**Two-wheeled toy rover robot for teaching**

**Who and why**
- Primary-school coding clubs need a small rover that pupils program and then watch drive. It should look like a creature with two eyes and a nose.

**What it does**
- Drives, and turns on the spot, on desks and hard indoor floors: at least 0.35 m/s on fresh cells.
- Senses a wall ahead without touching it.
- Shows the numbers 0 to 7 in binary on its face.
- Throws a visible spot ahead to show its heading; laser Class 1 at most if it is a laser.

**Limits**
- At most 180 mm long, 170 mm wide, 130 mm high and 600 g.
- 6 V from AA cells (up to 14.5 x 50.5 mm), about 3 W on average, 4 hours' driving a set.
- Cells out of reach without a tool; no small parts to lose.

**Must take, without breaking or shedding parts**
- EN 71-1: 90 N pull and 0.34 N m twist on eyes and nose; 110 N squeeze on the body.
- Pushes by a child: 50 N sideways on a wheel's rim, 60 N on an eye or the battery lid, 50 N on the switch, 50 N when pressing cells in.
- A wheel held still at full drive.

**Must fit**
- Our programming lead: eight ways, two rows, 3.0 mm pitch; usable on the complete robot without tools.
- Our add-on sensor lead: three ways, 2.0 mm pitch.

**Volume and money**
- 50 a year.
- €250 to make, with at most €2,000 of tooling in all.

**How we make things**
- We are a small teaching-equipment firm with an assembly room, an electronics bench, general machine tools and desktop printers. Local suppliers offer sheet metal, castings, plastics, rubber, finishing and circuit boards.

# The design

**What the floor and the child ask**

The pieces come to about 490 g, so I plan on 4.8 N. With tyre friction at 0.8, driving asks little torque. A child asks far more: 50 N on the rim, 52 mm from the axle, bends the wheel's mounting with 50 x 52 = 2,600 N mm.

Speed and height bracket the wheel. A standard continuous-rotation servo turns at 67 rpm at 6 V, so 0.35 m/s needs a wheel of at least 100 mm, and the height limit stops at 130. I take 115 mm: π x 0.115 x 67 / 60 = 0.40 m/s. The body's top is then 20 mm below the top of the tyres.

**Two wheels need a third foot**

The body hangs from the axle with its centre of mass an estimated 15 mm below. At an estimated 400 g without the wheels it rights itself with at most 0.400 x 9.81 x 0.015 = 0.06 N m. Full grip at the tyres would react with 0.8 x 4.8 x 0.0575 = 0.22 N m, so a free body would turn over. A PTFE glide 55.5 mm behind the axle takes that reaction.

The glide also takes weight off the wheels. Its load is 57.5/55.5 = 1.04 times the pull, so the pull F = 0.8 x (4.8 - 1.04F) = 2.1 N. In reverse or under braking the body nods 6 degrees, onto its round chin.

| Choice | Taken | Alternative | Why it loses |
|---|---|---|---|
| Staying upright | Tail glide | Active balancing | Needs tilt sensing and fast wheel feedback |
| Drive | Hobby servo with its own bridge | Gearmotor, driver and bracket | More parts to buy and fit within €250 |
| Wheel support | Servo's own bearings | Axle through the body | Would run through both servos, or need extra gears |
| Body process | Sintered nylon | Injection moulding | Moulds with side cores for a body this size exceed €2,000 |
| Body split | One shell, open at both ends | Left and right halves | The wheels' alignment would hang on the joint |
| Ranger | Separate sender and receiver | Ready-made module | Eyes about 26 mm apart leave 10 mm between them for a 13.5 mm nose |

**From servo to tyre**

At the slipping limit each wheel needs 2.1 / 2 x 0.0575 = 0.060 N m driving ahead. Turning on the spot, when the glide carries almost nothing, it needs 0.8 x 4.8 / 2 x 0.0575 = 0.11 N m. Each servo gives 0.15 N m lasting, within its 0.35 A resettable fuse, and at stall at least the 0.75 N m that fresh alkaline cells would give. The structure is laid out for 1.08 x 7.2 / 6 = 1.3 N m, as fresh lithium cells start at about 7.2 V; the 1.08 N m of a stiff 6 V supply would fall 17% short. A held wheel should trip the fuse.

The servos lie on their sides with their lugs seated 46 mm from the middle. They go in from outside, into a tunnel 41.5 x 20.3 mm that runs from flank to flank. The lug screws are only 10 mm apart in height, so alone the rim push would load each of two with up to 2,600 / (2 x 10) = 130 N. Once 0.3 mm of play is used up, the tunnel holds the case over its 26.8 mm depth.

A bought aluminium cross horn carries the wheel on four screws at 8.3 mm radius. The push loads the worst with at most 2,600 / (2 x 8.3) = 157 N. A wheel held at 1.3 N m loads each across with 1,300 / (4 x 8.3) = 39 N, and each lug screw with 1,300 / (4 x 24.5) = 13 N. At the spline's root the brass shaft is 5.4 mm across with a 3 mm bore, a section modulus of 14 mm³. That gives 186 MPa, against a yield of about 300 for half-hard brass.

**A face that can be pulled**

The face is a separate cap, so the eyes, nose, lamps and their boards go in on the bench. It parts from the shell along the brow and the smile. Two 2.9 mm screws hold it above and a 2.2 mm screw holds it at the chin, so it is tied on both sides of the nose.

Each 16 mm transducer is bonded to a sleeve: 90 N over 195 mm² is 0.46 MPa. The sleeve's ears sit in notches behind the face. The nose is a turned barrel whose shoulder takes a knock and whose M10 x 0.75 nut takes a pull. It holds a Class 1 laser module. Three LEDs give 0 to 7.

**Cells low, plugs within reach**

Four AA cells in series give 6 V. They lie flat in the belly, centred 8.5 mm ahead of the axle, to balance the long tail.

Two running servos take 2 x 0.2 x 6 = 2.4 W. The controller, sender, lamps, laser and receiver take up to 0.11 A x 7.2 V / 0.85 = 0.9 W. At 3.3 W the current is 0.55 A, so the 2.5 Ah on an alkaline cell's label would give 4.5 hours. Alkaline cells give less at this current. The robot therefore runs on lithium AA cells, whose 3 Ah or so gives 3 / 0.55 = 5.5 hours. They cost more and start at about 4 x 1.8 = 7.2 V, which could drive a held wheel with up to the 1.3 N m laid out for; that test must be run on fresh ones, once the 6 V servos are known to stand the voltage.

The controller hangs under a tray that slides in from the rear. Its programming socket looks out through the rear cover. The sensor socket and a second service socket open through a window in the right flank; the service socket is for our own test, before the wheels go on.

No cable crosses a turning joint. Three leads of four, three and six ways run to the face through a 20 mm duct under the servos, and their different plugs prevent a swap. Spare servo lead folds into the 38 mm bay between the cases.

**What 50 a year does to the pieces**

| Piece | Material | Process | What that asks |
|---|---|---|---|
| Shell, face cap, rear cover, battery door | PA12 | Sintered | Powder leaves by open ends; 0.4 mm play at joints |
| Wheel | PA12 | Sintered, hollow | Powder holes under the tyre |
| Tyre | Natural rubber | Compression moulded | Shallow grooves that strip from a two-plate mould |
| Tray | PETG | Filament print | Flat top on the bed, posts upward |
| Eye sleeve | PETG | Filament print | Stands upright |
| Nose barrel | Aluminium 6061-T6 | Turned, threaded, anodised | Round throughout, with a thread relief |
| Four boards | FR4 | Etched, soldered | Screw holes clear of parts |

The tyre mould is the only mould. Servos, horns, glide, holder, switch, transducers, laser module, connectors and fastenings are bought.

**Building and opening it**

1. Melt seven inserts into the shell and screw the glide on.
2. Fill the face on the bench, lower it onto the smile, draw it back and drive its three screws from behind.
3. Screw the servos in from outside and the battery holder in through the belly.
4. Slide in the tray with its controller and push the plugs home from the rear.
5. Fit the switch to the cover, close it with five M3 screws, and test.
6. Glue the tyres on, screw the horns to the wheels and fit them to the splines.
7. Load the cells, hook the door in and turn its captive screw.

Cells need one screw undone. The controller draws out once the cover and plugs are off.

**Check against the brief**

| Target | Verdict |
|---|---|
| 180 x 170 x 130 mm | Met: 156.2 x 152 x 115 |
| 600 g | Met on estimate: the pieces add up to about 490 |
| 0.35 m/s; turns on the spot | Met: 0.40 m/s free, and 0.40 x (1 - 0.060 / 0.75) = 0.37 m/s even at the slipping limit; wheels driven separately |
| 6 V, AA cells | Met: 4 x 1.5 = 6 V nominal, and bays of 14.6 x 55.2 mm take cells of 14.5 x 50.5; the servos' maker must confirm the 7.2 V of fresh lithium cells |
| About 3 W, 4 hours | To be tested on lithium cells, 5.5 hours on paper; alkaline cells may fall short |
| Wall sensing | To be tested |
| 0 to 7; Class 1 spot | Numbers met: three lamps give 2 x 2 x 2 = 8 patterns. Spot to be tested: the module's output must be measured against Class 1's 0.39 mW, and the spot seen in a lit room |
| Tool for cells, no small loose parts | Met: the lid's screw needs a driver, and a washer of 2.3 mm bore behind its 3 mm thread keeps it in the lid |
| Both leads | Met in ways and pitch: 2 x 4 at 3.0 mm, open to the rear, and 3 at 2.0 mm; the sensor's plug goes in through the 14 mm gap between body and wheel. That our plugs are Micro-Fit and JST PH is still to be checked |
| 90 N and 0.34 N m on eyes and nose | To be tested. The face may move about 1.5 mm; the chin screw carries an estimated 165 N of the 350 that would pull it out |
| 110 N squeeze | To be tested on the 1.6 mm walls |
| 50 N on a rim | To be tested; the shaft holds on paper, the bearings are overloaded |
| 60 N on an eye or the lid | To be tested; the lid's ribs meet the cells after 0.4 mm |
| 50 N on switch and cells | To be tested |
| Held wheel | To be tested on fresh lithium cells; the fuse should trip |
| 50 a year | Met by the processes chosen: about one robot a week, and 100 tyres a year from one mould |
| €250 | Not costed; servos and bought modules serve it, but all pieces and the assembly hours must be priced before release |
| €2,000 tooling | Not costed; sintering leaves one small mould, for which a quote is needed |

I accept these trade-offs:
- With bearings about 8 mm apart, the rim push loads them with 2,600 / 8 = 325 N against a static rating of about 220. It may mark their races, but not break them: 325 / 220 = 1.5, and balls crack only at several times the static rating.
- The belly clears the floor by 3.7 mm and the glide drags, so thick carpet is out.
- There are no encoders, so straight running depends on trimming each servo.
- The open side window keeps the robot to dry rooms.

design.py (build123d, millimetres) builds the pieces and their assembly, and ends with product, the parts list, where each made piece names the folder of its shop programs. Its other words: bodies: what moves as one, the first standing still; joins: how the copies of a body hold; joints: a tree, each at 0 in the pose drawn; flexible: thin and springy; rolls: how it runs on the floor; rocks: how it rocks; cables: drawn only; order: each copy with the way it comes from, and how far; show: about six seconds of the product at work; along: threaded on before the wire is fixed; yearly: how many are made in a year; spec: the ratings, loads, sizes and flows of such a product; turn: leaves its place by turning; drives: what moves each axis. Part 1 of 2:

FILE: design.py
import functools
import math

from build123d import *


# Sizes of the body are measured from the middle of the axle; the face looks toward -y, and left and right are as seen from there.

# Wheels
WHEEL_D, WHEEL_W, TRACK = 115, 11.5, 140.5
AXLE = WHEEL_D / 2
WHEEL_ANGLE = {-1: -17, 1: -13}
RIM_BORE, HUB_BORE = 93, 6
SHOULDER_W, SHOULDER_DROP = 1.25, 0.6  # the shoulders are the rim's flanges, and lie under the tread so that only rubber meets the floor
TYRE_W, TYRE_T, TYRE_EDGE = WHEEL_W - 2 * SHOULDER_W, 2, 0.5
SEAT_R = WHEEL_D / 2 - TYRE_T
RIM_WALL, RIM_SIDE, HUB_R = 1.3, 1.6, 15  # rim and spokes are hollow round a solid hub
STUDS, STUD_D, STUD_START = 6, 5, -9  # the powder leaves by holes under the tyre, whose studs then key into them
SPOKES, SPOKE_W, SPOKE_OFFSET, SPOKE_ROOT_R, SPOKE_EDGE_R = 3, 12, 8, 10, 1.25
TREADS, TREAD_DEPTH, TREAD_START = 30, 0.9, 7.8
TREAD = [(-0.5, -3.6), (5.6, -0.2), (6.7, 1.7), (5.6, 3.3), (-0.5, -0.1)]  # in from the side, along the tread
FLAME_DEPTH, FLAMES = 0.5, 4  # relief in both faces
FLAME_OUT = [(53.5, 58), (54.8, 63), (53, 68), (55, 70), (53.5, 75), (52, 81), (51.7, 86), (52.6, 91), (52.9, 99), (54.6, 102), (53.3, 105), (54.5, 110), (52.3, 120), (53.3, 126), (54, 136), (55.4, 139), (54, 142)]  # radius, angle
FLAME_IN = [(49.6, 58), (49.5, 63), (49.7, 69), (50.8, 74), (49.4, 81), (48.4, 87), (49.5, 90), (49, 101), (50.7, 112), (48.6, 124), (50.3, 129), (50.3, 141)]
FLAME_LEAD = [(2.4, -5.9), (8.3, -4.7), (15.3, -4.2), (21.6, -4.6), (27, -5.9), (33, -6.8), (40, -5.1), (46, -3.8), (51, -3.6)]  # along the spoke, across it
FLAME_TRAIL = [(50, -11.4), (44, -12.1), (36.7, -12.3), (30.4, -11.8), (23, -10.8), (15.7, -10.1), (7.6, -10.6), (0.6, -10.8)]
HORN_ANGLE, SPARE_D = 118, 1.2
SPARE_HOLES = [(0, 4, 10.7), (45, 4, 7), (45, 4, 9.3)]  # for other horns: angle, count, radius

# Shell
HULL_W, HULL_H, BROW_Y, REAR_Y = 120, 75, -40, 69
GROOVE_X, GROOVE_Z, GROOVE_R = 29.3, 34, 12.6
TUB_W, CHIN_Y, CHIN_Z, CHIN_R = 101, -36, -21.3, 32.5
BLEND_R = 11.3
FLOOR_Z = CHIN_Z - CHIN_R
WALL, PLAY = 1.6, 0.4  # the play outlasts the printers' 0.3
WINDOW_Y, WINDOW_Z, WINDOW_R = (2, 56), (-43, -28), 1.5  # its rear end, which leaves room for a fingertip behind the sensor's plug
SLIT_Y, SLIT_Z, SLIT_H = (-25, 55), -21, 1

# Face
# It parts from the shell on the lines of the brow and the smile
SMILE, CHEEK, CHEEK_END = [(0, -23), (19, -19.5), (35.5, -9.5)], [(41.5, -6.3), (45, -5.5)], (52.6, -13.3)  # x and z along the seam's arcs
LIP_T, LIP_L, LIP_ROOT, LIP_Z = 1.2, 1.6, 2.5, -8  # the spigot that centres it in the shell
FACE_WALL, FACE_SCREWS, FACE_LUG_T = 2, [(s * 44, 17.5) for s in (-1, 1)], 3
# A third screw, driven through the duct, ties the middle of the smile to the chin; its boss is short enough for a socket on the nose's nut
CHIN_SCREW, CHIN_LUG_Y, CHIN_LUG_T, CHIN_LUG_L, CHIN_HOLE, CHIN_PILOT_DEPTH = (0, -19.4), -64.3, 4.6, 15, 2.6, 5.4
EYE_X, EYE_Z, EYE_Y, EYE_D, EYE_L, EYE_BORE, EYE_MOUTH_R = 40.3, 3.6, -76, 16, 12, 16.5, 1.25
EYE_MESH = [(1.7, 7), (3.3, 15), (5, 15), (6.8, 15)]  # radius, holes
EYE_MESH_D, EYE_MESH_ANGLE = 1.1, 186
EYE_PINS, EYE_PIN_D, EYE_PIN_L = 10, 0.8, 10
SLEEVE_D, SLEEVE_EARS, SLEEVE_EAR_T = 16.2, (5, 19.5), 2
NOSE_Z, NOSE_Y, NOSE_D, NOSE_L, NOSE_CHAMFER, NOSE_BORE, NOSE_DEPTH, NOSE_MOUTH_R = -2, -87.2, 13.5, 12.6, 1.1, 5.6, 12, 1.2
SHANK_D, SHANK_PITCH, SHANK_L, RELIEF_D, RELIEF_L, NOSE_WALL, NOSE_BOSS_D = 10, 0.75, 8, 8.9, 1.5, 2.4, 19  # M10 x 0.75
NUT_Y = NOSE_Y + NOSE_L + NOSE_WALL
LASER_D, LASER_L, LASER_BORE = 6.5, 18, 6.6
LAMP_PITCH, LAMP_Z, LAMP_Y, LAMP_BORE, LAMP_MOUTH_R, LAMP_LEGS = 11.6, 15.2, -69.2, 6.1, 1, 2.54
LAMP_XS, LAMP_LEAD_IN = [k * LAMP_PITCH for k in (-1, 0, 1)], 3

# Standard-size servo (MG996R), from the underside of its lugs
SERVO_X, SERVO_L, SERVO_W, SERVO_SHAFT = 46, 40.7, 19.7, 10
SERVO_BASE, SERVO_TOP, SERVO_BOSS, SERVO_LEAD = -26.8, 10.2, 11.6, -23
SERVO_MID = SERVO_L / 2 - SERVO_SHAFT
LUG_L, LUG_W, LUG_T, LUG_PITCH, LUG_HOLE = 54, 18.5, 2.5, (48, 10), 4.2
LUGS = [(SERVO_MID + i * LUG_PITCH[0] / 2, j * LUG_PITCH[1] / 2) for i in (-1, 1) for j in (-1, 1)]
POCKET, POCKET_FLOOR, POCKET_BOSS, LEAD_NOTCH = (55.5, 23.3), 3, 8.5, (13, 5)
# A tunnel from flank to flank holds both cases over their whole depth, and ties their seats together
TUNNEL = (SERVO_L + 2 * PLAY, SERVO_W + 0.6)
TUNNEL_VENT_X, TUNNEL_VENT, BAY_MOUTH = 33.5, (14, 33), (30, 12)  # the bay between the servos takes what is over of their leads
SPLINE_D, SPLINE_TEETH, SPLINE_L = 5.9, 25, 4
HORN_ARMS, HORN_ROOT, HORN_TIP, HORN_T, HORN_HOLES = (42, 26), 10, 5.2, 2.5, [8.3, 11.5, 14.7, 17.9]
HORN_SPIGOT_D, HORN_SPIGOT = 5.8, 2.5
HORN_SCREWS = [(i * HORN_HOLES[0], j * HORN_HOLES[0]) for i, j in ((1, 0), (0, 1), (-1, 0), (0, -1))]
HORN_FACE = (TRACK - WHEEL_W) / 2 - SERVO_X
SPLINE_END = HORN_FACE - HORN_T

# Fastenings
LEAD_IN, EDGE_BREAK = 0.4, 0.3
PILOT, CLEAR, BOARD_HOLE, POST_D, POST_ROOT_D, PILOT_DEPTH = 1.7, 2.4, 2.7, 5.5, 7, 7.2  # 2.2 mm tapping screws
STOUT_PILOT, STOUT_CLEAR, STOUT_BOSS_D = 2.3, 3.3, 7  # 2.9 mm tapping screws
INSERT_D, INSERT_L, INSERT_DEPTH, BOSS_D, BOSS_L, M3_CLEAR = 4, 4, 6, 8, 8, 3.6  # M3 heat-set inserts
PAD_T, SINK_D, SINK = 3.8, 6.2, 2.4  # M3 pan heads lie flush
COVER_Y, COVER_SEAT = REAR_Y - WALL, REAR_Y - PAD_T
LOW_SCREWS = [(s * 35, -48.8) for s in (-1, 1)]  # their bosses stay 1 under the controller's solder tails as the tray slides in
COVER_BOSSES = [((0, 31), 90), ((-53.5, 0), 180), ((53.5, 0), 0), *[(place, -90) for place in LOW_SCREWS]]  # x and z, the way to the wall
COVER_SCREWS = [place for place, _ in COVER_BOSSES]
SWITCH_Z, SWITCH_BODY, SWITCH_CUT, SWITCH_TABS, SWITCH_DEPTH = 0, (19, 12.7), (19.3, 13), 7, 17.1  # snap-in rocker, 21 x 15
WELL, WELL_DEPTH = (30, 22), 5.2
SWITCH_Y = REAR_Y - WELL_DEPTH

# The glide under the tail stands on the floor with the body level, and takes the servos' reaction
GLIDE_Y, GLIDE_D, GLIDE_H, GLIDE_R, GLIDE_WEB = 55.5, 19, 5, 3, 1.6
GLIDE_SEAT = GLIDE_H - AXLE

# Tray, duct, battery and door
TRAY_Z, TRAY_T, TRAY_RIM, TRAY_FRONT, TRAY_PILOT, RAIL_W, RAIL_T, RAIL_STOP = -25, 1.8, 6, 21, 1.9, 3, 1.4, 2
TRAY_W, RAILS_APART = TUB_W - 2 * (WALL + PLAY), TUB_W - 2 * (WALL + RAIL_W)
DUCT_W, CORE_D, CORE_PITCH = 20, 1.2, 1.3
HOLDER_Y, HOLDER_Z, HOLDER_W, HOLDER_L, HOLDER_H, HOLDER_T, HOLDER_SCREWS, HOLDER_RIBS = -8.5, -34.2, 63, 58, 17, 1.4, 30, 44
HOLDER_ROOM = (HOLDER_W + 1.6, HOLDER_L + 3.4)  # takes holders up to 59.5 long, with their rivets
CELL_D, CELL_L, CELL_BAY, CELL_PITCH, CONTACT_T, CONTACT_RIVET = 14.3, 50.3, 14.6, 15, 0.5, 2.5  # IEC R6 (AA)
CELL_SPRING = HOLDER_L - 2 * HOLDER_T - CELL_L - CONTACT_T
CELL_Z = HOLDER_Z - HOLDER_T - CELL_D / 2
CELLS = [((k - 1.5) * CELL_PITCH, (-1) ** k) for k in range(4)]  # x, the way its plus points
DOOR_W, DOOR_Y, DOOR_LEDGE, DOOR_EAR, DOOR_RIB, DOOR_RAMP, TONGUE_W, TONGUE_L = 69, (-41, 25), 2.2, 13, 3, 1.5, 20, 4
TONGUE = [(0, 0), (2.2, 0), (2.2, 0.6), (0.6, 2.2), (-TONGUE_L, 3.2), (-TONGUE_L, 1.7), (0, 0.7)]  # from the door's inner front edge
# The door's screw is captive: its washer rides on its waist, in a pocket under the insert
DOOR_SCREW_Y, DOOR_SCREW_L, WAIST_D, WAIST_L, WASHER_D, WASHER_T = 28.5, 8, 2.2, 4.5, 6.4, 0.5
DOOR_SEAT = SINK + WAIST_L

# Boards
PCB_T, TAIL_L = 1.6, 3.5
MAIN_W, MAIN_L, MAIN_Y, MAIN_Z = 95, 46, 42, -41.8
MAIN_FRONT, MAIN_EAR_X = -18, 34  # the front edge stands back from the battery holder, but for an ear under the service socket
MAIN_SCREWS = [(s * x, y) for x, y in ((24, -14), (42, 18.5)) for s in (-1, 1)]
SERVICE_Y, SENSOR_Y = -14.6, -1.3
PORT_Y, PORT_TAB_W, PORT_WINDOW = REAR_Y - PLAY - MAIN_Y, 17, (19, 13.6)  # the programming socket stands on a tab that reaches through the rear cover
TRAY_OPENING = (81, 28)
LAMP_BOARD_Y, LAMP_BOARD_W, LAMP_BOARD_Z, LAMP_BOARD_CORNER, LASER_HOLE = -65, 38, (-16, 19), 4, 8
LAMP_SCREWS = [(-15, 4), (15, 4)]
EYE_BOARD_Y, EYE_BOARD_X, EYE_BOARD_Z, EYE_BOARD_CORNER = -57, (-6.5, 20), (-22.5, 14), 8.5  # from the eye, inward and up
EYE_SCREWS = [(6, 10.5), (6, -10.5)]
SLEEVE_L = EYE_BOARD_Y - EYE_Y - EYE_L
# Connector families: pitch, body beyond the end pins, body behind and ahead of the pins, height, mated height, pin, drill
FAMILIES = {"PH": (2, 1.95, 2.8, 1.7, 6, 8, 0.5, 0.75), "XH": (2.5, 2.45, 3.4, 2.35, 7, 9.8, 0.64, 1), "KK": (2.54, 1.27, 2.88, 2.92, 11.7, 17.3, 0.64, 1.19)}
CONNECTORS = {"Battery": ("XH", 2), "Switch": ("XH", 3), "Servo": ("KK", 3), "Sender": ("PH", 4), "Receiver": ("PH", 3), "Lamp": ("PH", 6), "Laser": ("PH", 2)}
PLUG_GRIP = 0.04
HEADERS = {  # connector, x, y, angle
    "main": [("Battery", -35, -9.5, 0), ("Switch", -34, -1.5, 0), ("Servo", -23, 5.5, 0), ("Servo", 23, 5.5, 0), ("Sender", -15, -6, 180), ("Lamp", 0, -6, 180), ("Receiver", 15, -6, 180)],
    "lamp": [("Lamp", 0, -11.5, 0), ("Laser", 13, -4, 0)],
    "sender": [("Sender", -10, -17.5, 0)],
    "receiver": [("Receiver", 10, -17.5, 0)],
}
SOCKET_PINS = [(-back, (k - 1.5) * 3) for back in (8.92, 11.92) for k in range(4)]  # Molex Micro-Fit 43045-0800, from the middle of its mouth
SOCKET_PEGS = [(-4.6, s * 2.35) for s in (-1, 1)]
SOCKETS = {"Service": (MAIN_W / 2, SERVICE_Y, 0), "Programming": (0, PORT_Y, 90)}  # x, y, the way it looks
SENSOR_X = MAIN_W / 2 - 6.25
SENSOR_PINS = [(SENSOR_X, SENSOR_Y + 2 * k) for k in (-1, 0, 1)]  # JST S3B-PH-K

UP, DOWN = (Align.CENTER, Align.CENTER, Align.MIN), (Align.CENTER, Align.CENTER, Align.MAX)


def across(y):
    """The plane across the body at y, with x and z as its axes; it looks forward."""
    return Plane.XZ.offset(-y)


def polar(r, angle):
    return r * math.cos(math.radians(angle)), r * math.sin(math.radians(angle))


def middle(span):
    return (span[0] + span[1]) / 2


def extent(span):
    return span[1] - span[0]


def along(edge, test):
    return all(test(edge @ u) for u in (0.1, 0.5, 0.9))


def on_hull(p, inset=0):
    a, b = HULL_W / 2 - inset, HULL_H / 2 - inset
    return abs(math.hypot(p.X / a, min(p.Y - BROW_Y, 0) / b, p.Z / b) - 1) < 5e-4


@functools.cache
def skin(inset=0, rear=REAR_Y):
    """The body as one solid, or the room that lies inset under its surface."""
    with BuildPart() as tub:
        r = CHIN_R - inset
        with BuildSketch(Plane.YZ):
            with BuildLine():
                ThreePointArc((CHIN_Y, CHIN_Z + r), (CHIN_Y - r, CHIN_Z), (CHIN_Y, CHIN_Z - r))
                Polyline((CHIN_Y, CHIN_Z - r), (rear, CHIN_Z - r), (rear, CHIN_Z + r), (CHIN_Y, CHIN_Z + r))
            make_face()
        extrude(amount=TUB_W / 2 - inset, both=True)
        flanks = tub.faces().filter_by(Plane.YZ)
        fillet([e for e in flanks.edges() if (e @ 0.5).Y < rear - 1], BLEND_R - inset)
    with BuildPart() as body:
        with BuildSketch(Plane.XY.shift_origin((0, BROW_Y, 0))):
            Ellipse(HULL_W / 2 - inset, HULL_H / 2 - inset)
            split(bisect_by=Plane.XZ, keep=Keep.BOTTOM)
        revolve(axis=Axis((0, BROW_Y, 0), (1, 0, 0)))
        split(bisect_by=across(BROW_Y), keep=Keep.TOP)
        extrude(body.faces().filter_by(Plane.XZ)[0], amount=rear - BROW_Y, dir=(0, 1, 0))
        with BuildSketch(Plane.XZ):
            with Locations((-GROOVE_X, GROOVE_Z), (GROOVE_X, GROOVE_Z)):
                Circle(GROOVE_R + inset)
        extrude(amount=HULL_W, both=True, mode=Mode.SUBTRACT)
        in_groove = lambda p: abs(math.hypot(abs(p.X) - GROOVE_X, p.Z - GROOVE_Z) - GROOVE_R - inset) < 1e-3
        fillet([e for e in body.edges() if along(e, lambda p: in_groove(p) and on_hull(p, inset))], BLEND_R - inset)
        add(tub.part)
        if not inset:
            tub_skin = tub.part.shell()
            fillet([e for e in body.edges() if along(e, lambda p: p.Z < 0 and on_hull(p) and tub_skin.distance_to(p) < 1e-3)], BLEND_R)  # the smile
    return body.part


def socket_hole(d, depth):
    """What a hole with a lead-in takes away, downward from z = 0."""
    with BuildPart() as hole:
        Cone(d / 2, d / 2 + LEAD_IN, LEAD_IN, align=DOWN)
        if depth > LEAD_IN:
            Cylinder(d / 2, depth, align=DOWN)
    return hole.part


def rib_outline(length, flat, low, high):
    """A rib on y = 0 that falls from its flat top toward both ends."""
    with BuildSketch() as outline:
        Polygon((length / 2, 0), (length / 2, low), (flat / 2, high), (-flat / 2, high), (-length / 2, low), (-length / 2, 0), align=None)
    return outline.sketch


def section(inset):
    """The outline of the body's straight part, inset under its surface, in x and z."""
    return across(REAR_Y).to_local_coords(skin(inset).faces().sort_by(Axis.Y)[-1])


def wall_bosses(places, d):
    """Round bosses that each run on into the wall, the way that its angle says."""
    with BuildSketch() as outline:
        with Locations(*[Location(place, angle) * Pos(d / 2, 0) for place, angle in places]):
            SlotOverall(2 * d, d)
    return outline.sketch


def face_lugs(more=0):
    return wall_bosses([(place, 90) for place in FACE_SCREWS], STOUT_BOSS_D + 2 * more)


def chin_lug():
    with BuildSketch() as outline:
        with Locations(Pos(CHIN_SCREW) * Pos(0, (POST_D - CHIN_LUG_L) / 2)):
            SlotOverall(CHIN_LUG_L, POST_D, rotation=90)
    return outline.sketch


def face_zone(more=0):
    """All that lies ahead of the brow and above the smile."""
    with BuildPart() as zone:
        with BuildSketch(across(BROW_Y)):
            with BuildLine():
                ThreePointArc(*SMILE)
                ThreePointArc(SMILE[-1], *CHEEK)
                TangentArc(CHEEK[-1], CHEEK_END, tangent=(1, 0))
                Polyline(CHEEK_END, (CHEEK_END[0], -HULL_H), (HULL_W, -HULL_H), (HULL_W, HULL_H), (0, HULL_H), SMILE[0])
            make_face()
            mirror(about=Plane.YZ)
            if more:
                offset(amount=more)
        extrude(amount=HULL_H)
    return zone.part


def door_outline(more=0):
    with BuildSketch() as outline:
        with Locations((0, middle(DOOR_Y))):
            RectangleRounded(DOOR_W + 2 * more, extent(DOOR_Y) + 2 * more, 2 + more)
        with Locations((0, DOOR_SCREW_Y - DOOR_EAR / 2)):
            SlotOverall(2 * (DOOR_EAR + more), DOOR_EAR + 2 * more, rotation=90)
    return outline.sketch


def make_shell():
    flanks = [Plane.YZ, Plane(origin=(0, 0, 0), x_dir=(0, 1, 0), z_dir=(-1, 0, 0))]
    holder_posts = [(0, HOLDER_Y + s * HOLDER_SCREWS / 2) for s in (-1, 1)]
    # The room inside, less its servo pockets, tunnel, duct, bosses, rails and ledges
    with BuildPart() as room:
        add(skin(WALL, REAR_Y + 1))
        for flank in flanks:
            with BuildSketch(flank.offset(SERVO_X - POCKET_FLOOR)):
                with Locations((SERVO_MID, 0)):
                    RectangleRounded(POCKET[0] + 2 * WALL, POCKET[1] + 2 * WALL, 2)
            extrude(amount=HULL_W / 4, mode=Mode.SUBTRACT)
            with BuildSketch(flank.offset(SERVO_X - POCKET_BOSS)):
                with Locations(*LUGS):
                    Circle(STOUT_BOSS_D / 2)
            extrude(amount=POCKET_BOSS, mode=Mode.SUBTRACT)
        with BuildSketch(Plane.YZ):
            with Locations((SERVO_MID, 0)):
                RectangleRounded(TUNNEL[0] + 2 * WALL, TUNNEL[1] + 2 * WALL, 2)
        extrude(amount=SERVO_X, both=True, mode=Mode.SUBTRACT)
        # The duct for the face's leads hangs from the tunnel, and carries the battery holder on posts and ribs
        with BuildSketch(across(HOLDER_Y)):
            with Locations((0, TRAY_Z)):
                Rectangle(DUCT_W + 2 * WALL, -TUNNEL[1] / 2 - WALL / 2 - TRAY_Z, align=(Align.CENTER, Align.MIN))
            with Locations((0, TRAY_Z + TRAY_T)):
                Rectangle(DUCT_W, -TRAY_Z, align=(Align.CENTER, Align.MIN), mode=Mode.SUBTRACT)
        extrude(amount=(HOLDER_RIBS + WALL) / 2, both=True, mode=Mode.SUBTRACT)
        with BuildSketch(Plane.XY.offset(HOLDER_Z)):
            with Locations(*holder_posts):
                Circle(POST_ROOT_D / 2)
            with Locations((0, HOLDER_Y)):
                Rectangle(WALL, HOLDER_RIBS)
        extrude(amount=TRAY_Z - HOLDER_Z, mode=Mode.SUBTRACT)
        with BuildSketch(*[across(HOLDER_Y + s * HOLDER_RIBS / 2) for s in (-1, 1)]):
            with Locations((0, HOLDER_Z)):
                add(rib_outline(3.5 * CELL_PITCH, DUCT_W + 2 * WALL, 2 * WALL, TRAY_Z - HOLDER_Z))
        extrude(amount=WALL / 2, both=True, mode=Mode.SUBTRACT)
        with BuildSketch(across(BROW_Y)):
            add(face_lugs())
        extrude(amount=-FACE_LUG_T, mode=Mode.SUBTRACT)
        with BuildSketch(across(CHIN_LUG_Y + CHIN_LUG_T)):
            add(chin_lug())
        extrude(amount=CHIN_R, mode=Mode.SUBTRACT)
        with BuildSketch(across(COVER_SEAT)):
            add(wall_bosses(COVER_BOSSES, BOSS_D))
        extrude(amount=BOSS_L, mode=Mode.SUBTRACT)
        with BuildSketch(across(COVER_Y - PLAY)):
            with Locations(*[(s * TUB_W / 2, TRAY_Z + (TRAY_T + PLAY) / 2) for s in (-1, 1)]):
                Rectangle(TUB_W - RAILS_APART, TRAY_T + PLAY + 2 * RAIL_T)
        extrude(amount=COVER_Y - PLAY - TRAY_FRONT + RAIL_STOP, mode=Mode.SUBTRACT)
        # The door lies on a ledge along both sides and right across the front, but for the way of its tongue
        with BuildSketch(Plane.XY.offset(FLOOR_Z)):
            with Locations((0, DOOR_Y[0] - 2 * TONGUE_L)):
                Rectangle(DOOR_W + 2 * DOOR_LEDGE, extent(DOOR_Y) + 2 * TONGUE_L - DOOR_RIB - PLAY, align=(Align.CENTER, Align.MIN))
                Rectangle(TONGUE_W + 4 * PLAY, extent(DOOR_Y) * 3, mode=Mode.SUBTRACT)
        extrude(amount=PAD_T, mode=Mode.SUBTRACT)
        with Locations((0, DOOR_SCREW_Y, FLOOR_Z)):
            Cylinder(DOOR_EAR / 2 + PLAY + WALL, PAD_T + WALL, align=UP, mode=Mode.SUBTRACT)
            Cylinder(WASHER_D / 2 + PLAY + WALL, DOOR_SEAT + INSERT_L, align=UP, mode=Mode.SUBTRACT)
        with Locations((0, GLIDE_Y, FLOOR_Z)):
            Cylinder((GLIDE_D + PLAY) / 2 + WALL, GLIDE_SEAT + WALL - FLOOR_Z, align=UP, mode=Mode.SUBTRACT)
            Cylinder(BOSS_D / 2, GLIDE_SEAT + INSERT_L + PLAY - FLOOR_Z, align=UP, mode=Mode.SUBTRACT)

    with BuildPart() as shell:
        add(skin())
        add(room.part, mode=Mode.SUBTRACT)
        add(face_zone(PLAY), mode=Mode.SUBTRACT)
        # The chin's lug rises from its foot behind the face's lowest boss
        with BuildSketch(across(CHIN_LUG_Y)):
            add(chin_lug())
            with Locations(CHIN_SCREW):
                Circle(CHIN_HOLE / 2, mode=Mode.SUBTRACT)
        extrude(amount=-CHIN_LUG_T)
        # Servo openings in the flanks
        for flank in flanks:
            with BuildSketch(flank.offset(SERVO_X)):
                with Locations((SERVO_MID, 0)):
                    RectangleRounded(*POCKET, 0.5)
            extrude(amount=HULL_W / 4, mode=Mode.SUBTRACT)
        # The tunnel's bore, a notch for the leads, the mouths of their bay, and vents
        with BuildSketch(Plane.YZ):
            with Locations((SERVO_MID, 0)):
                Rectangle(*TUNNEL)
            with Locations((-SERVO_SHAFT, 0)):
                Rectangle(*LEAD_NOTCH)
        extrude(amount=SERVO_X, both=True, mode=Mode.SUBTRACT)
        chamfer([e for e in shell.edges().filter_by(Axis.Y) if abs(abs(e.center().X) - SERVO_X) < 1e-6 and abs(abs(e.center().Z) - TUNNEL[1] / 2) < 1e-6], LEAD_IN)
        with BuildSketch(across(SERVO_MID)):
            RectangleRounded(*BAY_MOUTH, 3)
        extrude(amount=TUNNEL[0] / 2 + 2 * WALL, both=True, mode=Mode.SUBTRACT)
        with BuildSketch():
            with Locations((-TUNNEL_VENT_X, SERVO_MID), (TUNNEL_VENT_X, SERVO_MID)):
                RectangleRounded(*TUNNEL_VENT, 4)
        extrude(amount=TUNNEL[1] / 2 + 2 * WALL, both=True, mode=Mode.SUBTRACT)
        # Service window on the right, and a slit in each side blend
        with BuildSketch(Plane.YZ.offset(TUB_W / 2)):
            with Locations((middle(WINDOW_Y), middle(WINDOW_Z))):
                RectangleRounded(extent(WINDOW_Y), extent(WINDOW_Z), WINDOW_R)
        extrude(amount=WALL + 1, both=True, mode=Mode.SUBTRACT)
        with BuildSketch(*[Plane.YZ.offset(s * TUB_W / 2) for s in (-1, 1)]):
            with Locations((middle(SLIT_Y), SLIT_Z)):
                SlotOverall(extent(SLIT_Y), SLIT_H)
        extrude(amount=2 * RAIL_W, both=True, mode=Mode.SUBTRACT)
        # Tray slots
        with BuildSketch(across(REAR_Y)):
            with Locations((0, TRAY_Z)):
                Rectangle(TRAY_W + 2 * PLAY, TRAY_T + PLAY, align=(Align.CENTER, Align.MIN))
        extrude(amount=REAR_Y - TRAY_FRONT, mode=Mode.SUBTRACT)
        # Battery opening in the belly, with the pockets of the door's ear and washer
        with BuildSketch(Plane.XY.offset(FLOOR_Z)):
            add(door_outline(PLAY))
        extrude(amount=WALL, mode=Mode.SUBTRACT)
        with BuildSketch(Plane.XY.offset(FLOOR_Z)):
            add(door_outline(PLAY))
            with Locations((0, HOLDER_Y - HOLDER_ROOM[1] / 2)):
                Rectangle(HOLDER_ROOM[0], 2 * HOLDER_L, align=(Align.CENTER, Align.MIN), mode=Mode.INTERSECT)
            with Locations((0, DOOR_Y[0] - PLAY)):
                Rectangle(TONGUE_W + 4 * PLAY, 2 * TONGUE_L, align=(Align.CENTER, Align.MIN))
        extrude(amount=PAD_T, mode=Mode.SUBTRACT)
        with Locations((0, HOLDER_Y, FLOOR_Z)):
            Box(*HOLDER_ROOM, DOOR_SEAT, align=UP, mode=Mode.SUBTRACT)
        with Locations((0, DOOR_SCREW_Y, FLOOR_Z)):
            Cylinder(WASHER_D / 2 + PLAY, DOOR_SEAT, align=UP, mode=Mode.SUBTRACT)
        # Holes for the glide, inserts and screws
        for places, z, d, depth in (([(0, GLIDE_Y)], FLOOR_Z, GLIDE_D + PLAY, GLIDE_SEAT - FLOOR_Z), ([(0, GLIDE_Y)], GLIDE_SEAT, INSERT_D, INSERT_DEPTH),
                                    ([(0, DOOR_SCREW_Y)], FLOOR_Z + DOOR_SEAT, INSERT_D, INSERT_DEPTH), (holder_posts, HOLDER_Z, PILOT, PILOT_DEPTH)):
            with Locations(*[Plane((x, y, z), z_dir=(0, 0, -1)) for x, y in places]):
                add(socket_hole(d, depth), mode=Mode.SUBTRACT)
        with Locations(*[flank.offset(SERVO_X) * Pos(x, y) for flank in flanks for x, y in LUGS]):
            add(socket_hole(STOUT_PILOT, POCKET_BOSS), mode=Mode.SUBTRACT)
        for y, places, d, depth in ((COVER_SEAT, COVER_SCREWS, INSERT_D, INSERT_DEPTH), (BROW_Y + FACE_LUG_T, FACE_SCREWS, STOUT_CLEAR, FACE_LUG_T)):
            with Locations(*[Plane((x, y, z), z_dir=(0, 1, 0)) for x, z in places]):
                add(socket_hole(d, depth), mode=Mode.SUBTRACT)
    return shell.part


def make_face_cap():
    """Takes the eyes, nose, lamps and their boards on the bench, and is then lowered onto the smile and drawn back into the shell by three screws."""
    eyes = [(s * EYE_X, EYE_Z) for s in (-1, 1)]
    eye_posts = [(s * (EYE_X - x), EYE_Z + z) for s in (-1, 1) for x, z in EYE_SCREWS]
    with BuildSketch() as collar:
        with Locations((0, LIP_Z)):
            Rectangle(HULL_W, HULL_H, align=(Align.CENTER, Align.MIN))
        add(section(WALL + PLAY + LIP_T), mode=Mode.SUBTRACT)
    # The room inside, less its sockets, posts, bosses and the root of its spigot
    with BuildPart() as room:
        add(skin(FACE_WALL, REAR_Y + 1))
        for y, places, d in ((EYE_BOARD_Y, eyes, EYE_BORE + 2 * WALL), (NUT_Y, [(0, NOSE_Z)], NOSE_BOSS_D), (EYE_BOARD_Y, eye_posts, POST_D), (LAMP_BOARD_Y, LAMP_SCREWS, POST_D),
                             (CHIN_LUG_Y, [CHIN_SCREW], POST_D)):
            with BuildSketch(across(y)):
                with Locations(*places):
                    Circle(d / 2)
            extrude(amount=HULL_H, mode=Mode.SUBTRACT)
        for outline, length in ((collar.sketch, LIP_ROOT), (face_lugs(), BOSS_L + 1)):
            with BuildSketch(across(BROW_Y)):
                add(outline)
            extrude(amount=length, mode=Mode.SUBTRACT)

    with BuildPart() as face:
        add(skin())
        # Bores with rounded mouths
        for y, places, d, r in ((EYE_BOARD_Y + WALL, eyes, EYE_BORE, EYE_MOUTH_R), (NOSE_Y + NOSE_L, [(0, NOSE_Z)], NOSE_D + PLAY, NOSE_MOUTH_R), (LAMP_BOARD_Y, [(x, LAMP_Z) for x in LAMP_XS], LAMP_BORE, LAMP_MOUTH_R)):
            with BuildSketch(across(y)):
                with Locations(*places):
                    Circle(d / 2)
            extrude(amount=HULL_H, mode=Mode.SUBTRACT)
            fillet([e for e in face.edges(Select.LAST) if along(e, lambda p: on_hull(p) and any(abs(math.hypot(p.X - x, p.Z - z) - d / 2) < 1e-2 for x, z in places))], r)
        add(room.part, mode=Mode.SUBTRACT)
        add(face_zone(), mode=Mode.INTERSECT)
        # The spigot
        with BuildSketch(across(BROW_Y)):
            add(collar.sketch)
            add(section(WALL + PLAY), mode=Mode.INTERSECT)
            add(face_lugs(PLAY), mode=Mode.SUBTRACT)
        extrude(amount=-LIP_L)
        # Holes for screws and the nose's shank, the lead-ins of the eyes' bores and the notches for their sleeves' ears
        for y, places, d, depth in ((BROW_Y, FACE_SCREWS, STOUT_PILOT, PILOT_DEPTH), (EYE_BOARD_Y, eye_posts, PILOT, PILOT_DEPTH), (LAMP_BOARD_Y, LAMP_SCREWS, PILOT, PILOT_DEPTH),
                                    (EYE_BOARD_Y, eyes, EYE_BORE, LEAD_IN), (NUT_Y, [(0, NOSE_Z)], SHANK_D + PLAY, NOSE_WALL), (CHIN_LUG_Y, [CHIN_SCREW], PILOT, CHIN_PILOT_DEPTH)):
            with Locations(*[Plane((x, y, z), z_dir=(0, 1, 0)) for x, z in places]):
                add(socket_hole(d, depth), mode=Mode.SUBTRACT)
        with BuildSketch(across(EYE_BOARD_Y)):
            with Locations(*eyes):
                Rectangle(SLEEVE_EARS[0] + PLAY, SLEEVE_EARS[1] + 2 * PLAY)
        extrude(amount=SLEEVE_EAR_T, mode=Mode.SUBTRACT)
        with Locations(*[Plane((x, LAMP_Y, LAMP_Z), z_dir=(0, 1, 0)) for x in LAMP_XS]):  # lead-ins that also clear the lamps' flanges
            Cone(LAMP_BORE / 2, LAMP_BORE / 2 + LAMP_LEAD_IN / 2, LAMP_LEAD_IN, mode=Mode.SUBTRACT)
    return face.part


def make_rear_cover():
    # Lies flush in the shell's open end, with the switch in a well, a window for the programming socket and the screws sunk; its outer face is z = 0
    outline = section(WALL + PLAY)
    with BuildPart() as cover:
        extrude(outline, amount=WALL, dir=(0, 0, 1))
        chamfer(cover.edges().group_by(Axis.Z)[-1], LEAD_IN)
        with BuildSketch():
            add(wall_bosses(COVER_BOSSES, BOSS_D + 1))
            add(outline, mode=Mode.INTERSECT)
        extrude(amount=PAD_T, dir=(0, 0, 1))
        with BuildSketch(*[across(SWITCH_Z + s * (WELL[1] + WALL) / 2) for s in (-1, 1)]):  # the well's long walls run on as ribs
            add(rib_outline(TUB_W, WELL[0] + 4 * WALL, WALL + 1, WALL + WELL_DEPTH))
        extrude(amount=WALL / 2, both=True)
        for wall, mode in ((WALL, Mode.ADD), (0, Mode.SUBTRACT)):
            with BuildSketch():
                with Locations((0, SWITCH_Z)):
                    RectangleRounded(WELL[0] + 2 * wall, WELL[1] + 2 * wall, 2)
            extrude(amount=WELL_DEPTH + wall, mode=mode)
        with Locations((0, SWITCH_Z, WELL_DEPTH)):
            Box(*SWITCH_CUT, WALL, align=UP, mode=Mode.SUBTRACT)
        with BuildSketch():
            with Locations((0, MAIN_Z - 2 * PLAY)):
                RectangleRounded(*PORT_WINDOW, 1, align=(Align.CENTER, Align.MIN))
        extrude(amount=WALL, mode=Mode.SUBTRACT)
        with Locations(*[Plane((x, y, 0), z_dir=(0, 0, -1)) for x, y in COVER_SCREWS]):
            CounterBoreHole(M3_CLEAR / 2, SINK_D / 2, SINK)
        with BuildSketch():  # the lower sinks are open to the edge
            add(wall_bosses([(place, -90) for place in LOW_SCREWS], SINK_D))
        extrude(amount=SINK, mode=Mode.SUBTRACT)
    return cover.part


def make_battery_door():
    # Part of the belly's skin, with a tongue in front and an ear for its screw
    with BuildPart() as door:
        with BuildSketch(Plane.XY.offset(FLOOR_Z)):
            add(door_outline())
        extrude(amount=WALL)
        with BuildSketch(Plane.XY.offset(FLOOR_Z)):  # the ear, rooted in a rib along the rear edge
            add(door_outline())
            with Locations((0, DOOR_Y[1] - DOOR_RIB)):
                Rectangle(HOLDER_W, HOLDER_L, align=(Align.CENTER, Align.MIN), mode=Mode.INTERSECT)
        extrude(amount=PAD_T)
        chamfer([e for e in door.edges().group_by(Axis.Z)[-1] if along(e, lambda p: p.Y > DOOR_Y[1] - 1e-6)], DOOR_RAMP)  # ramps that draw the door forward as it shuts
        with BuildSketch(Plane.YZ):
            with Locations((DOOR_Y[0], FLOOR_Z + WALL)):
                Polygon(*TONGUE, align=None)
        extrude(amount=TONGUE_W / 2, both=True)
        with BuildSketch(Plane.XY.offset(FLOOR_Z)):  # ribs that keep the cells in their holder
            with Locations((0, HOLDER_Y)):
                with GridLocations(0, HOLDER_SCREWS, 1, 2):
                    Rectangle(3.5 * CELL_PITCH, WALL)
        extrude(amount=CELL_Z - CELL_D / 2 - PLAY - FLOOR_Z)
        add(skin(), mode=Mode.INTERSECT)
        with Locations(Plane(origin=(0, DOOR_SCREW_Y, FLOOR_Z), z_dir=(0, 0, -1))):
            CounterBoreHole(M3_CLEAR / 2, SINK_D / 2, SINK)
    return door.part


def make_tray():
    # A drawer that carries only the controller, under it; its underside is z = 0
    span = (TRAY_FRONT, COVER_Y - PLAY)
    posts = [(x, MAIN_Y + y) for x, y in MAIN_SCREWS]
    rim_x, rim = posts[-1][0], (TRAY_FRONT + WALL, posts[-1][1])
    with BuildPart() as tray:
        with BuildSketch() as plate:
            with Locations((0, middle(span))):
                Rectangle(TRAY_W, extent(span))
            chamfer(plate.vertices().group_by(Axis.Y)[0], 1)
            with Locations((0, MAIN_Y)):
                RectangleRounded(*TRAY_OPENING, 4, mode=Mode.SUBTRACT)
            with Locations(*posts):
                Circle(POST_ROOT_D / 2 + 0.5)
        extrude(amount=TRAY_T)
        with Locations(*[(s * rim_x, middle(rim)) for s in (-1, 1)]):  # a rim along both sides and the front
            Box(TRAY_T, extent(rim), TRAY_RIM, align=DOWN)
        with Locations((0, rim[0])):
            Box(2 * rim_x + TRAY_T, TRAY_T, TRAY_RIM, align=DOWN)
        with Locations(*posts):
            Cone(POST_D / 2, POST_ROOT_D / 2, TRAY_Z - MAIN_Z - PCB_T, align=DOWN)
        with Locations(*[Plane((x, y, MAIN_Z + PCB_T - TRAY_Z), z_dir=(0, 0, -1)) for x, y in posts]):
            add(socket_hole(TRAY_PILOT, PILOT_DEPTH), mode=Mode.SUBTRACT)
    return tray.part


def horn_holes():
    """Place and diameter of the holes round the wheel's hub."""
    pilots = [(polar(HORN_HOLES[0], HORN_ANGLE + a), PILOT) for a in range(0, 360, 90)]
    return pilots + [(polar(r, HORN_ANGLE + a + k * 360 / n), SPARE_D) for a, n, r in SPARE_HOLES for k in range(n)]


def tread_grooves():
    """What the grooves take from the tyre and from the rim's flanges."""
    with BuildPart() as grooves:
        for side in (-1, 1):
            ways = [Vector(polar(1, TREAD_START + (k + (side < 0) / 2) * 360 / TREADS)) for k in range(TREADS)]
            with BuildSketch(*[Plane(way * (WHEEL_D / 2 - TREAD_DEPTH), x_dir=(0, 0, 1), z_dir=way) for way in ways]):
                Polygon(*[(side * (WHEEL_W / 2 - a), -t) for a, t in TREAD][::side], align=None)
            extrude(amount=2 * TREAD_DEPTH)
    return grooves.part


def stud_places():
    """Planes on the tyre's seat that look outward."""
    ways = [Vector(polar(1, STUD_START + k * 360 / STUDS)) for k in range(STUDS)]
    return [Plane(way * SEAT_R, x_dir=(0, 0, 1), z_dir=way) for way in ways]


def make_wheel():
    r, half = WHEEL_D / 2 - SHOULDER_DROP, WHEEL_W / 2
    lead, trail, step = SPOKE_OFFSET - SPOKE_W / 2, SPOKE_OFFSET + SPOKE_W / 2, 360 / SPOKES
    corner = Vector((trail + lead / 2) / math.sin(math.radians(step)), -lead)
    with BuildSketch() as window:
        Polygon(*[corner + Vector(polar(reach, a)) for reach, a in ((0, 0), (WHEEL_D, 0), (WHEEL_D, step / 2), (WHEEL_D, step))], align=None)
        fillet(window.vertices().sort_by_distance(corner)[0], SPOKE_ROOT_R)
        Circle(RIM_BORE / 2, mode=Mode.INTERSECT)
    with BuildSketch() as walled:
        offset(window.sketch, RIM_WALL)
    with BuildSketch() as tongue:
        with BuildLine():
            Spline(*FLAME_LEAD)
            Line(FLAME_LEAD[-1], FLAME_TRAIL[0])
            Spline(*FLAME_TRAIL)
            SagittaArc(FLAME_TRAIL[-1], FLAME_LEAD[0], 1)
        make_face()
    with BuildSketch() as flames:
        for points, mode in ((FLAME_OUT, Mode.ADD), (FLAME_IN, Mode.SUBTRACT)):
            Polygon(*[polar(radius, a + k * 360 / FLAMES) for k in range(FLAMES) for radius, a in points], align=None, mode=mode)
        with PolarLocations(0, SPOKES):
            add(tongue.sketch)
    with BuildPart() as wheel:
        with BuildSketch(Plane.XZ):
            Polygon((HUB_BORE / 2, -half), (r, -half), (r, -TYRE_W / 2), (SEAT_R, -TYRE_W / 2), (SEAT_R, TYRE_W / 2), (r, TYRE_W / 2), (r, half), (HUB_BORE / 2, half), align=None)
        revolve(axis=Axis.Z)
        with BuildSketch():
            with PolarLocations(0, SPOKES):
                add(window.sketch)
        extrude(amount=half, both=True, mode=Mode.SUBTRACT)
        fillet([e for e in wheel.edges() if along(e, lambda p: abs(abs(p.Z) - half) < 1e-6 and HUB_BORE < math.hypot(p.X, p.Y) < RIM_BORE / 2 + 1)], SPOKE_EDGE_R)
        for side in (-1, 1):
            with BuildSketch(Plane.XY.offset(side * half)):
                add(flames.sketch)
            extrude(amount=-side * FLAME_DEPTH, mode=Mode.SUBTRACT)
        add(tread_grooves(), mode=Mode.SUBTRACT)
        with BuildSketch():
            Circle(SEAT_R - RIM_WALL)
            Circle(HUB_R, mode=Mode.SUBTRACT)
            with PolarLocations(0, SPOKES):
                add(walled.sketch, mode=Mode.SUBTRACT)
        extrude(amount=half - RIM_SIDE, both=True, mode=Mode.SUBTRACT)
        with Locations(*stud_places()):
            Cylinder(STUD_D / 2, 4 * RIM_WALL, mode=Mode.SUBTRACT)
        chamfer([e for e in wheel.edges().filter_by(GeomType.CIRCLE) if abs(e.radius - HUB_BORE / 2) < 1e-6], EDGE_BREAK)
        with BuildSketch():
            for place, d in horn_holes():
                with Locations(place):
                    Circle(d / 2)
        extrude(amount=half, both=True, mode=Mode.SUBTRACT)
    return wheel.part


def make_tyre():
    """A band between the rim's flanges, with the tread outside and studs inside."""
    r, half = WHEEL_D / 2, TYRE_W / 2
    with BuildPart() as tyre:
        with BuildSketch(Plane.XZ):
            Polygon((SEAT_R, -half), (r - TYRE_EDGE, -half), (r, TYRE_EDGE - half), (r, half - TYRE_EDGE), (r - TYRE_EDGE, half), (SEAT_R, half), align=None)
        revolve(axis=Axis.Z)
        add(tread_grooves(), mode=Mode.SUBTRACT)
        with Locations(*stud_places()):
            Cylinder((STUD_D - PLAY) / 2, TYRE_T / 2 + PLAY)
    return tyre.part


def make_eye_sleeve():
    """The transducer is bonded to its front with epoxy, which also pots the pins. Its ears lie in notches behind the face, against a pull or a twist."""
    with BuildPart() as sleeve:
        Cylinder(SLEEVE_D / 2, SLEEVE_L, align=UP)
        chamfer(sleeve.edges().group_by(Axis.Z)[-1], (SLEEVE_D - EYE_D) / 2)
        Box(*SLEEVE_EARS, SLEEVE_EAR_T, align=UP)
        with Locations((0, -EYE_PINS / 2), (0, EYE_PINS / 2)):  # for the pins
            Hole(1)
    return sleeve.part


def make_nose_barrel():
    """The tip is z = 0. Its shoulder takes a knock into the shell; the laser sits in the threaded shank."""
    r, shank, relief, seat, end = NOSE_D / 2, SHANK_D / 2, RELIEF_D / 2, LASER_BORE / 2, -NOSE_L - SHANK_L
    with BuildPart() as barrel:
        with BuildSketch(Plane.XZ):
            Polygon((NOSE_BORE / 2, 0), (NOSE_BORE / 2, -NOSE_DEPTH), (seat, -NOSE_DEPTH), (seat, end + EDGE_BREAK), (seat + EDGE_BREAK, end), (relief, end), (shank, end + shank - relief),
                    (shank, -NOSE_L - RELIEF_L), (relief, -NOSE_L - RELIEF_L), (relief, -NOSE_L), (r, -NOSE_L), (r, -NOSE_CHAMFER), (r - NOSE_CHAMFER, 0), align=None)
        revolve(axis=Axis.Z)
    return barrel.part


def header_pins(name, x=0, y=0):
    family, ways = CONNECTORS[name]
    return [(x + (k - (ways - 1) / 2) * FAMILIES[family][0], y) for k in range(ways)]


def socket_holes(name, places):
    """Where the pins or pegs of that socket stand on the controller."""
    x, y, angle = SOCKETS[name]
    return [tuple((Location((x, y), angle) * Pos(place)).position)[:2] for place in places]


def board_shape(board):
    """Corners, plain holes and lead holes of a board, seen from the side of its parts."""
    leads = [(p, FAMILIES[CONNECTORS[name][0]][7]) for name, x, y, _ in HEADERS[board] for p in header_pins(name, x, y)]
    if board == "main":
        w, l, tab = MAIN_W / 2, MAIN_L / 2, PORT_TAB_W / 2
        corners = [(-w, MAIN_FRONT), (MAIN_EAR_X - 1, MAIN_FRONT), (MAIN_EAR_X, MAIN_FRONT - 1), (MAIN_EAR_X, -l), (w, -l), (w, l),
                   (tab + 1, l), (tab, l + 1), (tab, PORT_Y), (-tab, PORT_Y), (-tab, l + 1), (-tab - 1, l), (-w, l)]
        holes = [(p, BOARD_HOLE) for p in MAIN_SCREWS]
        leads += [(p, d) for name in SOCKETS for places, d in ((SOCKET_PINS, 1.02), (SOCKET_PEGS, 3)) for p in socket_holes(name, places)]
        leads += [(p, 0.75) for p in SENSOR_PINS]
    elif board == "lamp":
        w, (low, high), c = LAMP_BOARD_W / 2, LAMP_BOARD_Z, LAMP_BOARD_CORNER
        corners = [(-w, low), (w, low), (w, high - c), (w - c, high), (c - w, high), (-w, high - c)]
        holes = [(p, BOARD_HOLE) for p in LAMP_SCREWS] + [((0, NOSE_Z), LASER_HOLE)]
        leads += [((x + s * LAMP_LEGS / 2, LAMP_Z), 0.9) for x in LAMP_XS for s in (-1, 1)]
    else:
        s, (out, inner), (low, high), c = 1 if board == "receiver" else -1, EYE_BOARD_X, EYE_BOARD_Z, EYE_BOARD_CORNER
        corners = [(s * x, y) for x, y in ((out, low + c), (out + c, low), (inner, low), (inner, high), (out + c, high), (out, high - c))][::s]
        holes = [((s * x, y), BOARD_HOLE) for x, y in EYE_SCREWS]
        leads += [((0, k * EYE_PINS / 2), 1.1) for k in (-1, 1)]
    return corners, holes, leads


def bare_board(board):
    corners, holes, leads = board_shape(board)
    with BuildPart() as pcb:
        with BuildSketch():
            Polygon(*corners, align=None)
            for place, d in holes + leads:
                with Locations(place):
                    Circle(d / 2, mode=Mode.SUBTRACT)
        extrude(amount=PCB_T)
    return pcb.part


def make_controller_board():
    return bare_board("main")


def make_lamp_board():
    return bare_board("lamp")


def make_sender_board():
    return bare_board("sender")


def make_receiver_board():
    return bare_board("receiver")



def make_servo_case():
    with BuildPart() as case:
        with BuildSketch(Plane.XY.offset(SERVO_BASE)):
            with Locations((SERVO_MID, 0)):
                RectangleRounded(SERVO_L, SERVO_W, 1)
        extrude(amount=SERVO_TOP - SERVO_BASE)
        chamfer(case.edges().group_by(Axis.Z)[0], 0.6)
        for z in (-21, -4):  # seams of the three-part case
            with BuildSketch(Plane.XY.offset(z)):
                with Locations((SERVO_MID, 0)):
                    Rectangle(SERVO_L, SERVO_W)
                    RectangleRounded(SERVO_L - 0.6, SERVO_W - 0.6, 0.7, mode=Mode.SUBTRACT)
            extrude(amount=0.4, mode=Mode.SUBTRACT)
        with BuildSketch():
            with Locations((SERVO_MID, 0)):
                RectangleRounded(LUG_L, LUG_W, 1.5)
            with Locations(*LUGS):
                Circle(LUG_HOLE / 2, mode=Mode.SUBTRACT)
        extrude(amount=LUG_T)
        with BuildSketch(Plane.XZ):
            with Locations((SERVO_MID, LUG_T)):
                Trapezoid(LUG_L, 2, 18, align=(Align.CENTER, Align.MIN))
        extrude(amount=0.7, both=True)
        with Locations((-SERVO_SHAFT, 0, SERVO_LEAD)):
            Box(5, 4.4, 3)
        Cylinder(6.5, SERVO_BOSS, align=UP)
        with Locations((0, 0, SERVO_BOSS)):
            Hole(3, 8)
    return case.part


def spline_outline():
    with BuildSketch() as outline:
        Polygon(*[polar(SPLINE_D / 2 - 0.25 * (k % 2), k * 180 / SPLINE_TEETH) for k in range(2 * SPLINE_TEETH)], align=None)
    return outline.sketch


def make_servo_output():
    with BuildPart() as output:
        with BuildSketch(Plane.XY.offset(SERVO_BOSS - 8)):
            Circle(2.97)
        extrude(amount=SPLINE_END - SPLINE_L - SERVO_BOSS + 8)
        with BuildSketch(Plane.XY.offset(SPLINE_END)):
            add(spline_outline())
        extrude(amount=-SPLINE_L)
        with Locations((0, 0, SPLINE_END)):
            Hole(1.5, 7)
    return output.part

def make_horn():
    with BuildPart() as horn:
        with BuildSketch(Plane.XY.offset(SPLINE_END)) as arms:
            for length, angle in zip(HORN_ARMS, (0, 90)):
                half = [(-length / 2, HORN_TIP / 2), (0, HORN_ROOT / 2), (length / 2, HORN_TIP / 2)]
                Polygon(*[(x, -y) for x, y in half], *half[::-1], rotation=angle, align=None)
            fillet(arms.vertices(), 2)
            with Locations(*HORN_SCREWS):
                Circle(CLEAR / 2, mode=Mode.SUBTRACT)
            with Locations(*[(s * r, 0) for r in HORN_HOLES[1:] for s in (-1, 1)]):
                Circle(0.8, mode=Mode.SUBTRACT)
        extrude(amount=HORN_T)
        with BuildSketch(Plane.XY.offset(SPLINE_END)):
            Circle(HORN_ROOT / 2)
            add(spline_outline(), mode=Mode.SUBTRACT)
        extrude(amount=-SPLINE_L)
        with Locations((0, 0, HORN_FACE)):
            Cylinder(HORN_SPIGOT_D / 2, HORN_SPIGOT, align=UP)
        chamfer(horn.edges().group_by(Axis.Z)[-1], EDGE_BREAK)
        Hole(1.6)
    return horn.part


def make_glide():
    """Its back is z = 0."""
    with BuildPart() as glide:
        Cylinder(GLIDE_D / 2, GLIDE_H, align=UP)
        fillet(glide.edges().group_by(Axis.Z)[-1], GLIDE_R)
        with Locations((0, 0, GLIDE_H)):
            CounterBoreHole(M3_CLEAR / 2, SINK_D / 2, GLIDE_H - GLIDE_WEB)
    return glide.part


def make_transducer():
    """The can with its mesh and pins; its back is z = 0."""
    with BuildPart() as can:
        Cylinder(EYE_D / 2, EYE_L, align=UP)
        chamfer(can.edges().group_by(Axis.Z)[-1], 0.6)
        with Locations((0, 0, EYE_L - 0.4)):
            Cylinder(EYE_D / 2 - 0.55, 6, align=DOWN, mode=Mode.SUBTRACT)
        with BuildSketch(Plane.XY.offset(EYE_L)):
            for r, count in EYE_MESH:
                with PolarLocations(r, count, start_angle=EYE_MESH_ANGLE):
                    Circle(EYE_MESH_D / 2)
        extrude(amount=-1, mode=Mode.SUBTRACT)
        with Locations((0, -EYE_PINS / 2), (0, EYE_PINS / 2)):
            Cylinder(EYE_PIN_D / 2, EYE_PIN_L, align=DOWN)
    return can.part


def make_transducer_cone():
    with BuildPart() as cone:
        with Locations((0, 0, EYE_L - 6.4)):
            Cylinder(2, 4, align=UP)
        with Locations((0, 0, EYE_L - 2.4)):
            Cone(2, EYE_D / 2 - 0.65, 1.9, align=UP)
    return cone.part


def make_laser():
    with BuildPart() as laser:
        Cylinder(LASER_D / 2, LASER_L, align=DOWN)
        Hole(NOSE_BORE / 2, 1.5)
    return laser.part


def make_laser_lens():
    with BuildPart() as lens:
        Cylinder(NOSE_BORE / 2, 1.5, align=DOWN)
    return lens.part


def make_led():
    with BuildPart() as led:
        Cylinder(2.9, 1, align=UP)
        Cylinder(2.5, 8.6, align=UP)
        fillet(led.edges().group_by(Axis.Z)[-1], 2.45)
        with Locations((-LAMP_LEGS / 2, 0), (LAMP_LEGS / 2, 0)):
            Box(0.5, 0.5, LAMP_BOARD_Y - LAMP_Y + PCB_T + 1.2, align=DOWN)
    return led.part


def make_holder():
    """Four AA cells side by side; its back is z = 0 and it opens downward."""
    with BuildPart() as holder:
        with BuildSketch():
            RectangleRounded(HOLDER_W, HOLDER_L, 1.5)
        extrude(amount=-HOLDER_H)
        with BuildSketch(Plane.XZ):
            with Locations(*[(x, -HOLDER_T - CELL_BAY) for x, _ in CELLS]):
                SlotCenterToCenter(CELL_BAY, CELL_BAY, rotation=90)
            with Locations((0, CELL_Z - HOLDER_Z - 2)):
                Rectangle(3 * CELL_PITCH, CELL_D, align=(Align.CENTER, Align.MAX))
        extrude(amount=HOLDER_L / 2 - HOLDER_T, both=True, mode=Mode.SUBTRACT)
        with BuildSketch(Plane.XZ):
            with Locations(*[(x, CELL_Z - HOLDER_Z) for x, _ in CELLS]):
                Circle(CONTACT_RIVET / 2)
        extrude(amount=HOLDER_L, both=True, mode=Mode.SUBTRACT)
        with Locations(*[Plane(origin=(0, s * HOLDER_SCREWS / 2, -HOLDER_H), z_dir=(0, 0, -1)) for s in (-1, 1)]):
            CounterBoreHole(CLEAR / 2, 2.6, HOLDER_H - HOLDER_T)
    return holder.part


def make_cell_spring():
    with BuildPart() as spring:
        Cone(4, 2.2, CELL_SPRING, align=UP)
        Cone(3.4, 1.6, CELL_SPRING, align=UP, mode=Mode.SUBTRACT)
        Cylinder(4, CONTACT_T, align=UP)
        Cylinder(CONTACT_RIVET / 2, HOLDER_T, align=DOWN)
    return spring.part


def make_cell_contact():
    with BuildPart() as contact:
        Cylinder(3, CONTACT_T, align=UP)
        Cylinder(CONTACT_RIVET / 2, HOLDER_T, align=DOWN)
    return contact.part


def make_cell():
    with BuildPart() as cell:
        Cylinder(CELL_D / 2, CELL_L - 1.2, align=UP)
        chamfer(cell.edges().filter_by(GeomType.CIRCLE), 0.4)
        Cylinder(2.55, CELL_L, align=UP)
    return cell.part


def make_switch():
    with BuildPart() as switch:
        Box(21, 15, 2, align=UP)
        Box(*SWITCH_BODY, 11, align=DOWN)
        with GridLocations(SWITCH_TABS, 0, 2, 1):
            Box(0.8, 4.8, SWITCH_DEPTH, align=DOWN)
        with BuildSketch(Plane.XZ):
            Polygon((-8.3, 2), (8.3, 2), (8.3, 5.1), (0, 3.1), (-8.3, 3.1), align=None)
        extrude(amount=5, both=True)
    return switch.part


def plug_room(name):
    """Length, width, the y of the middle and the floor of the plug in its header."""
    family, ways = CONNECTORS[name]
    pitch, end, behind, ahead = FAMILIES[family][:4]
    length = (ways - 1) * pitch + 2 * end
    return (length, 2.54, 0, 3.3) if family == "KK" else (length - 1.2, behind + ahead - 1.2, (ahead - behind) / 2, 1.5)


def make_header(name):
    """Stands on the board's top, z = 0."""
    family, ways = CONNECTORS[name]
    pitch, end, behind, ahead, height, _, pin, _ = FAMILIES[family]
    length, width, y, floor = plug_room(name)
    with BuildPart() as header:
        with Locations((0, (ahead - behind) / 2)):
            Box((ways - 1) * pitch + 2 * end, behind + ahead, floor if family == "KK" else height, align=UP)
        if family == "KK":
            with Locations((0, width / 2 + 0.5)):
                Box(2 * pitch, 1, height, align=UP)
        else:
            with Locations((0, y, floor)):
                Box(length, width, height, align=UP, mode=Mode.SUBTRACT)
            with Locations((0, ahead, floor + 1)):
                Box(pitch, 1.2, height, align=UP, mode=Mode.SUBTRACT)  # keyway
        with Locations(*[(x, 0, -TAIL_L) for x, _ in header_pins(name)]):
            Box(pin, pin, TAIL_L + floor + 4, align=UP)
    return header.part


def make_plug(name):
    family = CONNECTORS[name][0]
    pitch, _, _, ahead, _, mated, pin, _ = FAMILIES[family]
    length, width, y, floor = plug_room(name)
    with BuildPart() as plug:
        with Locations((0, y, floor)):
            Box(length, width + PLUG_GRIP * (family != "KK"), mated - floor, align=UP)
        if family != "KK":
            with Locations((0, ahead - 0.6, floor + 1.2)):
                Box(pitch - 0.2, 1.2, mated - floor - 1.2, align=UP)  # key
        with Locations(*[(x, 0, floor) for x, _ in header_pins(name)]):
            Box(pin - PLUG_GRIP, pin - PLUG_GRIP, 4.2, align=UP, mode=Mode.SUBTRACT)
    return plug.part


def make_service_socket():
    """Stands on the board's top, z = 0; its mouth is x = 0."""
    with BuildPart() as socket:
        Box(9.9, 15.65, 7.4, align=(Align.MAX, Align.CENTER, Align.MIN))
        with Locations((-1, 0, 7.4)):
            Box(2, 1.4, 1.4, align=UP)  # catch
        with BuildSketch(Plane.YZ):
            with Locations((0, 3.7)):
                with GridLocations(3, 3, 4, 2):
                    Rectangle(2.4, 2.4)
        extrude(amount=-7, mode=Mode.SUBTRACT)
        for x, y in SOCKET_PINS:
            height = 2.2 if x == SOCKET_PINS[0][0] else 5.2
            with Locations((x, y, height)):
                Box(0.64, 0.64, height + TAIL_L, align=DOWN)
                Box(-1.5 - x, 0.64, 0.64, align=(Align.MIN, Align.CENTER, Align.CENTER))
        with Locations(*SOCKET_PEGS):
            Cylinder(1.45, PCB_T + 1, align=DOWN)
    return socket.part


def make_sensor_socket():
    """In the controller's frame, from the board's top."""
    mouth = (Align.MAX, Align.CENTER, Align.MIN)
    with BuildPart() as socket:
        with Locations((MAIN_W / 2, SENSOR_Y)):
            Box(7.6, 7.9, 4.8, align=mouth)
        with Locations((MAIN_W / 2, SENSOR_Y, 0.6)):
            Box(4.5, 6.7, 3.6, align=mouth, mode=Mode.SUBTRACT)
            Box(3.5, 2, 4.2, align=mouth, mode=Mode.SUBTRACT)  # keyway
        with Locations(*[(x, y, 2) for x, y in SENSOR_PINS]):
            Box(0.5, 0.5, 2 + TAIL_L, align=DOWN)
            Box(5, 0.5, 0.5, align=(Align.MIN, Align.CENTER, Align.CENTER))
    return socket.part


def make_screw(d, length, head_d, head_h, pointed=False):
    """Pan head with a cross recess."""
    tip = (0.2, 0.8 * d) if pointed else (0.38 * d, 0.12 * d)
    with BuildPart() as screw:
        with BuildSketch(Plane.XZ):
            Polygon((0, -length), (tip[0], -length), (d / 2, tip[1] - length), (d / 2, 0), (head_d / 2, 0), (head_d / 2, 0.45 * head_h), (0.3 * head_d, head_h), (0, head_h), align=None)
        revolve(axis=Axis.Z)
        with BuildSketch(Plane.XY.offset(head_h)):
            Rectangle(0.5 * head_d, 0.2 * d)
            Rectangle(0.2 * d, 0.5 * head_d)
        extrude(amount=-0.55 * head_h, mode=Mode.SUBTRACT)
    return screw.part


def make_door_screw():
    with BuildPart() as screw:
        add(make_screw(3, DOOR_SCREW_L, 5.6, 2.4))
        with BuildSketch():
            Circle(2)
            Circle(WAIST_D / 2, mode=Mode.SUBTRACT)
        extrude(amount=-WAIST_L, mode=Mode.SUBTRACT)
    return screw.part


def make_insert():
    with BuildPart() as insert:
        Cylinder(INSERT_D / 2, INSERT_L, align=DOWN)
        Hole(1.5)
    return insert.part


def make_nose_nut():
    with BuildPart() as nut:
        with BuildSketch():
            RegularPolygon(8, 6, major_radius=False)
        extrude(amount=5)
        with BuildSketch(Plane.XZ):
            Polygon((SHANK_D / 2, 0), (8, 0), (9.3, 1), (9.3, 4), (8, 5), (SHANK_D / 2, 5), align=None)
        revolve(axis=Axis.Z, mode=Mode.INTERSECT)
    return nut.part
